We wind and assemble switch-mode transformers on ETD 44 ferrite cores, for mounting flat on a circuit board.
We need a horizontal coil former with 18 solder pins, delivered ready to wind.

1. Volume: 300,000 a year.
2. Core: two halves, fitted from the ends after winding. Centre leg 14.8 mm across, 15.2 mm at most; window at least 32.5 mm across and 32.2 mm long; back at most 45 mm wide and 15.2 mm thick. The halves must meet.
3. Clamping: our steel yokes, one per end, each pull with up to 60 N. Each has two arms, 15 mm wide and 47.8 mm apart inside. An 8 mm wide window in each arm must hook on the former 15.3 mm from the core's middle.
4. Board: 1.6 mm thick, holes 1.6 mm. Two rows of nine pins, pitch 5.08 mm, rows 35.56 mm apart. Pins must pass the board by at least 2.5 mm.
5. Room for the bare former: 56 x 55 mm on the board, 42 mm above it.
6. Winding cross-section: at least 190 mm². Leads are up to 1.5 mm thick, and their enamel must not be cut.
7. Leads are wrapped over 3.5 mm of each pin and soldered in one dip, 3 s at 350 °C. The wraps must stay clear of the board. A lead pull of 3 N must not reach the joint.
8. Each pin carries 3 A and withstands a 20 N pull to IEC 60068-2-21 after soldering.
9. The supply is 400 V. Keep primary and secondary pins at least 8 mm apart in air, and every pin at least 4 mm from the core.
10. Hot spots reach 130 °C. Plastics must meet UL 94 V-0.
11. The pin 1 corner must be recognisable from above on the finished board.

The designer's answer:

**What the core leaves over**

The core fixes most of the spool. Its leg can be 15.2 mm across, so I make the bore 15.5 mm at the middle. It widens by half a degree to 15.78 mm at the mouths, which lets two mould cores draw out. The flanges are 32 mm across in a window of 32.5, and the spool is 31.9 mm long in a window of 32.2. That leaves 0.3 mm of end play, so the ferrite halves meet before they touch plastic.

What remains is for copper. Each 0.1 mm on the tube's wall costs about 3 mm² of winding section, so the wall is thin: 0.95 mm at the middle and 0.82 mm at the flanges, for an outside of 17.4 mm. The flanges are 1.2 mm thick at the tube and about 0.96 mm at the rim. The winding space is (32 - 17.4)/2 x 29.5 = 215 mm².

**Pins that stand over the core**

The rows are 35.56 mm apart, so each lies 17.78 mm from the middle. That is beyond the flange and directly over the back of the core. Each row therefore needs a shelf that bridges the core.

A single shelf at each end would carry the pins, but the yokes also need something to hook on at the core's sides. A post hanging from one shelf would carry 30 N at 7.95 mm from its root. With a section about 1 x 5.1 mm, that is 30 x 7.95/4.3 = 55 MPa, and the post would lean. I add a plain shelf on the other side and make each end a closed window. The post is then held at both ends, and even taken as simply supported it sees 30 x 15.9/4/4.3 = 28 MPa. The window also stops the core half from turning. It is 45.5 x 15.9 mm at its tightest, for a back of 45 x 15.2.

The shelf faces lie about 0.07 mm outside the bore, so a leg sliding in along a shelf would catch on the bore's edge. A 0.3 mm chamfer at each mouth lifts it over.

Each post has a wedge on its outside, 7.6 mm long and 0.9 mm high, with its square face 15.3 mm from the middle. The yoke's arm passes between the shelves, rides up the ramp and drops behind that face. Shear at the wedge's root is 30/(7.6 x 1.2) = 3.3 MPa.

**Straight pins or bent ones**

An L-shaped pin would take the wire on a sideways leg and let the former sit lower. But the sideways legs of the two rows would point in opposite directions, so they could not be soldered in one dip. With 42 mm of height allowed, I choose straight pins that carry the wrap and the board joint on the same length.

The pin bases end 4.5 mm short of the board, held off by four feet. A 3.5 mm wrap leaves 1 mm clear. The pins stand 4.5 mm beyond the feet, so they pass the board by 2.9 mm.

Each pin sits in a blind hole 4.5 mm deep. The floor sets its height and leaves 5.5 mm of plastic between its end and the core's window. A through hole would open onto the core.

Moulding the plastic round the pins would hold them well, but 18 pins would have to be loaded into the open mould for every shot. I press them in afterwards. The pin is 0.8 mm square, with corners of R0.1, so it measures 1.05 mm across corners. The hole is round, 0.9 mm, and the corners bite while air escapes along the flats. Four tracks about 0.28 mm wide and 3.9 mm long give 4.4 mm². At an assumed 100 MPa and a friction of 0.2, the grip is 88 N cold. If soldering heat leaves three tenths of that, about 26 N remains.

**Leading the wire**

Between the nine bases of a row lie eight slots, 2 mm wide at the floor, for leads of 1.5 mm. The middle slots run on through the flange to the winding. The slot ends and the flange's inner edges, where wire bends, are rounded to R0.25.

A lead that ran straight from slot to pin would pull on its joint. Each base therefore has two round pegs pointing outward, and the lead bends round one of them first. A 3 N lead turned through a right angle loads the peg with up to 4.2 N. At the tip of the longer peg, 3.84 mm out, a diameter of 1.4 mm gives about 61 MPa at the root. A 1 mm peg would see about 166 MPa, more than the plastic's strength of roughly 130 MPa.

On the side away from the pins, each flange has a notch 9.5 mm wide, which gives the winding mandrel a starting angle. Small ribs brace the horns beside the notches. The one nearest pin 1 becomes a full fin that runs to the end of the shelf, and this is the mark seen from above.

**Material, mould and wire**

The body is one piece of PBT with 30% glass, in a V-0 grade of class F, 155 °C. Phenolic would stand the solder better, but it is brittle for pegs and walls this thin, and its flash has to be removed.

At 300,000 a year, injection moulding suits the shape. Two halves part on the tube's axis and draw along the pins. They form the tube's outside, slots, feet, pin holes and the square backs of the catches. Two slides along the tube form the bore, windows, peg trays and catch ramps. This is why the pegs point outward and the walls carry half a degree of draft. The plain shelves give flat room for six ejectors. I gate each rail at a side wall, so neither is filled through the thin tube. The two fronts then meet in the tube's middle.

The pins are phosphor bronze. Tinned steel would rust at the cut ends. At 5.4 million a year they are cold headed from tinned round wire of 0.9 mm. Its section of 0.636 mm² almost equals the pin's 0.631 mm², so one blow squares and points the slug without scrap. Wire, ready tinned, is the only bought stock besides resin.

**Assembly**

The gates are cut off and the body is laid in a nest, holes up, with its pin shelves supported from below. Nine pins at 88 N need about 800 N per stroke. One row is pressed to the hole floors, then the other. The bore and pin places are gauged, and samples are pull-tested.

**Check against the brief**

1. Volume: met; moulding and heading suit it. With two cavities and an assumed 40 s a shot, the mould makes the year's bodies in 150,000 x 40/3600 = about 1,670 hours.
2. Core: met. Least clearances are 0.3 mm on the leg, 0.5 mm on the flanges, 0.3 mm in length, and 0.5 and 0.7 mm round the back.
3. Yokes: the fit is met, with about 0.8 mm of hook. The post sees 28 MPa, the catch 3.3 MPa and the tube 60/43 = 1.4 MPa at its thinnest. That the former holds this pull when hot isn't shown yet: before release, the post has to be worked out with the resin's creep data at 130 °C, with the twist from the catch on its outside. The posts and catches, the bending of the flange where the shelves join, and the weld line in the tube, are to be tested at 60 N and 130 °C, as the pull is constant and the plastic creeps.
4. Board: met, with pins 2.9 mm past it.
5. Room: met, at 50.1 x 49.5 mm and 37.6 mm above the board.
6. Winding: met at 215 mm², though across the notch the flange supports only the first 0.8 mm of the build. Enamel is to be tested with the finest wire.
7. Leads: the wraps clear the board by 1 mm. The dip is to be tested, and so is the pull left at the joint. That need is missed, since one bend round a peg takes up only part of the 3 N: at a friction of 0.2, a right angle still passes on 3/e^(0.2 x 1.57) = 2.2 N. Fine leads could take more turns, but a lead of 1.5 mm is too stiff to wind tightly on a peg of 1.4 mm. Before release, a hold has to be worked out that grips every lead, up to the thickest, without cutting its enamel, and that fits between neighbouring leads and still draws with the slides. The model doesn't have it yet. The feet reach lower than the wraps, so a flat solder pot would wet them; the solder must rise in two narrow troughs that pass inside the feet.
8. Pins: 3 A is met; about 2.4 mΩ gives 22 mW. The 20 N pull after soldering is to be tested, and 26 N is a thin estimated margin. A tighter hole would grip harder but strain the base, whose hoop stress I already estimate at 50 MPa against 75 MPa on a weld line.
9. Insulation: met with one row for each side. Pins wrapped with the thickest leads are 31.5 mm apart across the rows, and pin ends are 5.5 mm from the core. Neighbouring wraps of that size are only 1 mm apart, so pins at high voltage to each other need an empty one between them.
10. Heat and flame: met by the resin's class, and by a grade rated V-0 at 0.8 mm or thinner.
11. Pin 1: met by the fin.

design.py (build123d, millimetres) builds the pieces and their assembly, and ends with product, the parts list, where each made piece names the folder of its shop programs. Its other words: bodies: what moves as one, the first standing still; joins: how the copies of a body hold; order: each copy with the way it comes from, and how far; part_of: the larger machine; yearly: how many are made in a year; spec: the ratings, loads, sizes and flows of such a product; tools: tool points with their payload.

FILE: design.py
"""ETD 44 coil former, horizontal, 18 pins. The tube lies along x and the pins point up."""
from math import radians, sqrt, tan

from build123d import *


DRAFT = 0.5
SLOPE = tan(radians(DRAFT))
EDGE_R = 0.25  # on the edges that the wire bends over

# Pins: square wire, on the 2.54 board grid
PINS, PITCH, ROWS = 9, 5.08, 35.56
PIN, PIN_R, PIN_FREE, MOUTH_D = 0.8, 0.1, 9, 1.25
POINT_D, POINT_L = 0.85, 0.25
PIN_BURIED, MOUTH_ANGLE = 4.5, 60  # blind holes, whose floors stop the pins and insulate them from the core
HOLE_D = 0.9
PIN_N = 20  # pull test of a terminal, IEC 60068-2-21
PIN_YS = [(i - (PINS - 1) / 2) * PITCH for i in range(PINS)]

# Spool: ETD 44 bobbin, for the core's leg of 14.8 and its window of 32.5 x 32.2
BORE_D, TUBE_D, FLANGE_D = 15.5, 17.4, 32
LENGTH, WINDING = 31.9, 29.5
FLANGE_TAPER, ROOT_R = 0.12, 0.5
LEAD_IN = 0.3  # lifts the core's leg from the shelf into the bore
NOTCH_W, HORN_R = 9.5, 0.5
AXIS_Z = sqrt((FLANGE_D / 2 - HORN_R) ** 2 - (NOTCH_W / 2 + HORN_R) ** 2) + HORN_R

# End frames: places from the middle of the tube, before draft
FRAME_X, POCKET_X, STEP_X, BASE_X, POST_X, END_X = 15.3, 16.5, 18.3, 19.5, 20.4, 25.1
BASE_Y, POCKET_Y, TRAY_Y, POST_Y, NARROW_Y, WIDE_Y = 21.9, 22.8, 23.1, 23.8, 24, 24.8
SHELF_Z, SLOT_Z, WALL_Z, BASE_Z, FOOT_Z = 9.5, 9.8, 16, 18, 22.5
WINDOW_W, WINDOW_H = 45.5, 15.9  # for the back of the ETD 44 core, 45 x 15.2 at most
SLOT_W, SLOT_R, BASE_CHAMFER, SIDE_CHAMFER = 2, 0.4, 0.5, 0.3
CORNER_R, TRAY_R = 1.5, 0.4
PEG_D, PEG_R, PEG_ROOT_R, PEGS = 1.4, 0.1, 0.2, ((WALL_Z, 23.2), (12.5, 22.1))  # z of the axis and x of the tip
FOOT_L, FOOT_T, FOOT_Y, HEEL = 2.4, 1.15, 23.9, 1.8
CATCH_L, CATCH_W, CATCH_Y, CATCH_LAND = 7.6, 1.2, 24.7, 0.25
YOKE_N = 60  # the most that a yoke pulls on its two catches
RIB_Y, RIB_T, RIB_H, GUSSET_X = 7.25, 1, 3.8, 19.8
MARKS, MARK_DEPTH = ((19.9, -14, 5), (17.4, 0, 2.6), (19.9, 14, 5)), 0.1  # prints of the ejector pins (x, y, diameter)

ON_BASE = (Align.CENTER, Align.CENTER, Align.MIN)


def mirrored(points):
    """A whole outline from its half above the sketch's x axis."""
    return [*points, *((u, -v) for u, v in reversed(points))]


def upright(faces):
    return faces.filter_by(lambda face: abs(face.normal_at().Z) < SLOPE / 2)


def gaps(width, floor, count=1, radius=0):
    """Drafted gaps at the pins' pitch, seen along the tube. They open away from its axis."""
    flare = width / 2 + 2 * abs(floor) * SLOPE
    with BuildSketch(Plane.YZ) as row:
        with GridLocations(PITCH, 0, count, 1):
            Polygon((-width / 2, floor), (width / 2, floor), (flare, 3 * floor), (-flare, 3 * floor), align=None)
        if radius:
            fillet(row.vertices().group_by(Axis.Y)[0], radius)
    return row.sketch


def core_room(nose, end, width):
    """The room between the two shelves from x = nose to end, which opens outward."""
    with BuildPart() as room:
        with BuildSketch(Plane.XZ):
            Polygon(*mirrored([(x, WINDOW_H / 2 + (x - FRAME_X) * SLOPE) for x in (nose, end)]), align=None)
        extrude(amount=width / 2, both=True)
    return room.part


def half_spool():
    """Half the tube, with one flange. The bore widens toward its mouth and the flange thins toward its rim."""
    inner, outer, rim = WINDING / 2, LENGTH / 2, FLANGE_D / 2
    with BuildPart() as spool:
        with BuildSketch() as section:
            Polygon((0, BORE_D / 2), (outer, BORE_D / 2 + outer * SLOPE), (outer - FLANGE_TAPER, rim),
                    (inner + FLANGE_TAPER, rim), (inner, TUBE_D / 2), (0, TUBE_D / 2), align=None)
            fillet(section.vertices().sort_by_distance((inner, TUBE_D / 2, 0))[0], ROOT_R)
            chamfer(section.vertices().sort_by_distance((outer, BORE_D / 2, 0))[0], LEAD_IN)
        revolve(axis=Axis.X)
        # Notch between the horns, and wire slots on the side of the pins
        extrude(gaps(NOTCH_W, -SHELF_Z), amount=END_X, dir=(1, 0, 0), mode=Mode.SUBTRACT)
        fillet(spool.edges().filter_by(Axis.X).group_by(Axis.Z)[0], HORN_R)
        extrude(gaps(SLOT_W, SLOT_Z, PINS - 1, SLOT_R), amount=END_X, dir=(1, 0, 0), mode=Mode.SUBTRACT)
        cheek = spool.faces().filter_by(GeomType.CONE).sort_by(Axis.X)[1]
        fillet(cheek.edges(), EDGE_R)
    return spool.part


def end_frame():
    """Guides one core half and carries one row of pins."""
    with BuildPart() as frame:
        # Pin rail: a bar for the bases, a tray for the pegs, and a side wall with a pocket at each end
        with BuildSketch() as plan:
            Polygon(*mirrored([(FRAME_X, NARROW_Y), (STEP_X, NARROW_Y), (STEP_X, WIDE_Y), (END_X, WIDE_Y)]), align=None)
        extrude(amount=WALL_Z)
        with BuildSketch(Plane.XY.offset(SHELF_Z)):
            Polygon(*mirrored([(POCKET_X, POCKET_Y), (END_X, TRAY_Y)]), align=None)
        extrude(amount=WALL_Z, mode=Mode.SUBTRACT)
        with BuildSketch():
            Polygon(*mirrored([(FRAME_X, BASE_Y), (BASE_X, BASE_Y - (BASE_X - FRAME_X) * SLOPE)]), align=None)
        extrude(amount=BASE_Z)
        draft(upright(frame.faces()), Plane.XY, DRAFT)
        draft(frame.faces().filter_by(Plane.XY).group_by(Axis.Z)[1], Plane.YZ.offset(BASE_X), DRAFT)
        coves = frame.edges().filter_by_position(Axis.Z, SHELF_Z - TRAY_R, SHELF_Z + TRAY_R)
        fillet(coves.filter_by(lambda edge: abs(edge.center().Y) > POCKET_Y), TRAY_R)
        # Nine bases between eight wire slots
        chamfer(frame.edges().group_by(Axis.Z)[-1].sort_by(Axis.X)[-1], BASE_CHAMFER)
        extrude(gaps(SLOT_W, SLOT_Z, PINS - 1, SLOT_R), amount=END_X, dir=(1, 0, 0), mode=Mode.SUBTRACT)
        chamfer(frame.edges().group_by(Axis.Z)[-1].filter_by(lambda edge: edge.bounding_box().size.X > EDGE_R), SIDE_CHAMFER)
        crowns = frame.edges().filter_by_position(Axis.Z, WALL_Z + EDGE_R, BASE_Z)
        slots = frame.edges().filter_by_position(Axis.Z, SLOT_Z, WALL_Z).filter_by_position(Axis.Y, PIN_YS[0], PIN_YS[-1])
        fillet(crowns + slots.filter_by(lambda edge: edge.bounding_box().size.X < EDGE_R), EDGE_R)
        # Plain shelf, and the window with a post at each side
        with BuildPart() as shelf:
            extrude(plan.sketch, amount=SHELF_Z, dir=(0, 0, -1))
            draft(upright(shelf.faces()), -Plane.XY, DRAFT)
        with BuildPart(mode=Mode.SUBTRACT):
            add(core_room(FRAME_X - 1, END_X + 1, 3 * WIDE_Y))
            with BuildSketch():
                lean = (POST_X - FRAME_X) * SLOPE
                Polygon((FRAME_X, WINDOW_W / 2), (POST_X, WINDOW_W / 2 + lean), (POST_X, POST_Y - lean), (FRAME_X, POST_Y), align=None)
                mirror(about=Plane.XZ)
            extrude(amount=SHELF_Z, both=True, mode=Mode.SUBTRACT)
        # Rounded corners of the pin shelf, catches and feet
        with BuildPart(mode=Mode.SUBTRACT):
            with Locations((END_X - CORNER_R, WIDE_Y - CORNER_R, WINDOW_H / 2 + CORNER_R)):
                Box(CORNER_R, CORNER_R, CORNER_R, align=(Align.MIN, Align.MIN, Align.MAX))
                Sphere(CORNER_R * sqrt(2), mode=Mode.SUBTRACT)
            mirror(about=Plane.XZ)
        add([catch(), foot(), catch().mirror(Plane.XZ), foot().mirror(Plane.XZ)])
        # Two pegs on each base take the pull of the wire off the pin
        for z, tip in PEGS:
            with BuildPart(mode=Mode.PRIVATE) as peg:
                with BuildSketch(Plane((BASE_X - BASE_CHAMFER, 0, 0), x_dir=(0, 0, 1), z_dir=(1, 0, 0))):
                    Circle(PEG_D / 2)
                extrude(amount=tip - BASE_X + BASE_CHAMFER, taper=DRAFT)
                fillet(peg.edges().sort_by(Axis.X)[-1], PEG_R)
            with Locations([(0, y, z) for y in PIN_YS]):
                add(peg.part)
            fillet(frame.edges(Select.NEW), PEG_ROOT_R)
        # Pin holes with a lead-in, and the marks on the plain shelf
        with Locations([(ROWS / 2, y, BASE_Z) for y in PIN_YS]):
            CounterSinkHole(HOLE_D / 2, MOUTH_D / 2, PIN_BURIED, counter_sink_angle=MOUTH_ANGLE)
        for x, y, d in MARKS:
            with Locations((x, y, -SHELF_Z)):
                Cylinder(d / 2, 2 * MARK_DEPTH, mode=Mode.SUBTRACT)
    return frame.part


def catch():
    """The yoke rides up its ramp and hooks behind its square face."""
    with BuildPart() as wedge:
        with BuildSketch():
            root = (WINDOW_W / 2 + POST_Y) / 2
            Polygon((FRAME_X, root), (FRAME_X + CATCH_W, root), (FRAME_X + CATCH_W, POST_Y), (FRAME_X + CATCH_LAND, CATCH_Y), (FRAME_X, CATCH_Y), align=None)
        extrude(amount=CATCH_L / 2)
        draft(wedge.faces().sort_by(Axis.X)[0], Plane.XY, DRAFT)
        mirror(about=Plane.XY)
    return wedge.part


def foot():
    """Stands on the board and keeps the wire wraps clear of it."""
    toe = END_X - WALL_Z * SLOPE
    with BuildPart() as leg:
        with BuildSketch(Plane.XZ.offset(-FOOT_Y)):
            Polygon((toe - FOOT_L - HEEL, WALL_Z), (toe, WALL_Z), (toe, FOOT_Z), (toe - FOOT_L, FOOT_Z), (toe - FOOT_L, WALL_Z + HEEL), align=None)
        extrude(amount=FOOT_T / 2, both=True)
        draft(upright(leg.faces()), Plane.XY.offset(WALL_Z), DRAFT)
        fillet(leg.edges().group_by(Axis.Z)[-1], EDGE_R)
    return leg.part


def rib(toe, crest):
    """Braces a horn against the plain shelf: it reaches x = toe on the shelf and x = crest at its full height."""
    heel = (WINDING + LENGTH) / 4
    with BuildPart() as web:
        with BuildSketch(Plane.XZ):
            Polygon((heel, -SHELF_Z), (heel, -SHELF_Z - RIB_H), (crest, -SHELF_Z - RIB_H), (toe, -SHELF_Z), align=None)
        extrude(amount=RIB_T / 2, both=True)
        draft(web.faces().filter_by(Plane.XZ), -Plane.XY.offset(-SHELF_Z), DRAFT)
    return web.part


def make_body():
    gusset = rib(GUSSET_X, LENGTH / 2 - FLANGE_TAPER)
    fin = rib(END_X - SHELF_Z * SLOPE, END_X - (SHELF_Z + RIB_H) * SLOPE)  # marks the side of pin 1
    fin = fillet(fin.edges().group_by(Axis.Z)[0].sort_by(Axis.X)[1:], EDGE_R)
    with BuildPart() as body:
        add([half_spool(), end_frame()])
        mirror(about=Plane.YZ)
        with Locations(Pos(0, RIB_Y), Pos(0, -RIB_Y), Pos(0, RIB_Y) * Rot(0, 0, 180)):
            add(gusset)
        with Locations(Pos(0, -RIB_Y) * Rot(0, 0, 180)):
            add(fin)
    return body.part


def pin_profile():
    """The pin over its corners as (r, z), from one point to the other."""
    corner, length = (PIN / 2 - PIN_R) * sqrt(2) + PIN_R, PIN_BURIED + PIN_FREE
    return [(0, 0), (POINT_D / 2, 0), (corner, POINT_L), (corner, length - POINT_L), (POINT_D / 2, length), (0, length)]


def make_pin():
    """Its corners press four tracks into the round hole. Its points lead it into the base and into the board."""
    with BuildPart() as pin:
        with BuildSketch(Plane.XZ):
            Polygon(*pin_profile(), align=None)
        revolve(axis=Axis.Z)
        with BuildSketch():
            RectangleRounded(PIN, PIN, PIN_R)
        extrude(amount=PIN_BURIED + PIN_FREE, mode=Mode.INTERSECT)
    return pin.part


if __name__ == "__main__":
    body, pin = make_body(), make_pin()
    assembly = Compound(children=[
        Location((0, 0, AXIS_Z)) * body,  # Body-1
        *[Location((x, y, AXIS_Z + BASE_Z - PIN_BURIED)) * pin for x in (-ROWS / 2, ROWS / 2) for y in PIN_YS],  # Pin
    ])

pins = [f"Pin-{n + 1}" for n in range(2 * PINS)]
product = {
    "name": "ETD 44 coil former, horizontal, 18 pins",
    "yearly": 300000,
    "part_of": "switch-mode transformer",
    "pieces": {
        "Body": {"folder": "body", "material": "PBT-GF30 V0", "finish": "black plastic"},
        "Pin": {"folder": "pin", "material": "phosphor bronze", "finish": "tin"},
    },
    "bodies": {"former": ["Body-1", *pins]},
    "joins": [[name, "Body-1", "press"] for name in pins],
    "order": [
        {"put": ["Body-1"]},
        {"put": pins[:PINS], "from": [0, 0, 1], "travel": 2 * PIN_BURIED},
        {"put": pins[PINS:], "from": [0, 0, 1], "travel": 2 * PIN_BURIED},
    ],
    "spec": {
        "mates": [["Body-1", "ETD bobbin 44"], ["Body-1", "yoke catches"], ["Pin-1", "board grid 5.08 x 35.56"]],
        "swap": {"pull": [0, 0, -1], "grip": "Body-1", "live": False, "tools": True},  # unsoldered from its board
        "volts": 400, "amps": 3, "hz": 100000, "watts_lost": 5, "cooling": "AN", "ip": 0,
        "size": [50, 49.5, 42], "grams": 14,  # at 1.6 g/cm3 for the flame-retardant grade
        "loads": [*({"on": "Body-1", "newtons": YOKE_N / 2, "way": [end, 0, 0], "at": [end * FRAME_X, y, AXIS_Z]}
                    for end in (-1, 1) for y in (-CATCH_Y, CATCH_Y)),
                  {"on": "Pin-1", "newtons": PIN_N, "way": [0, 0, 1]}],
    },
}
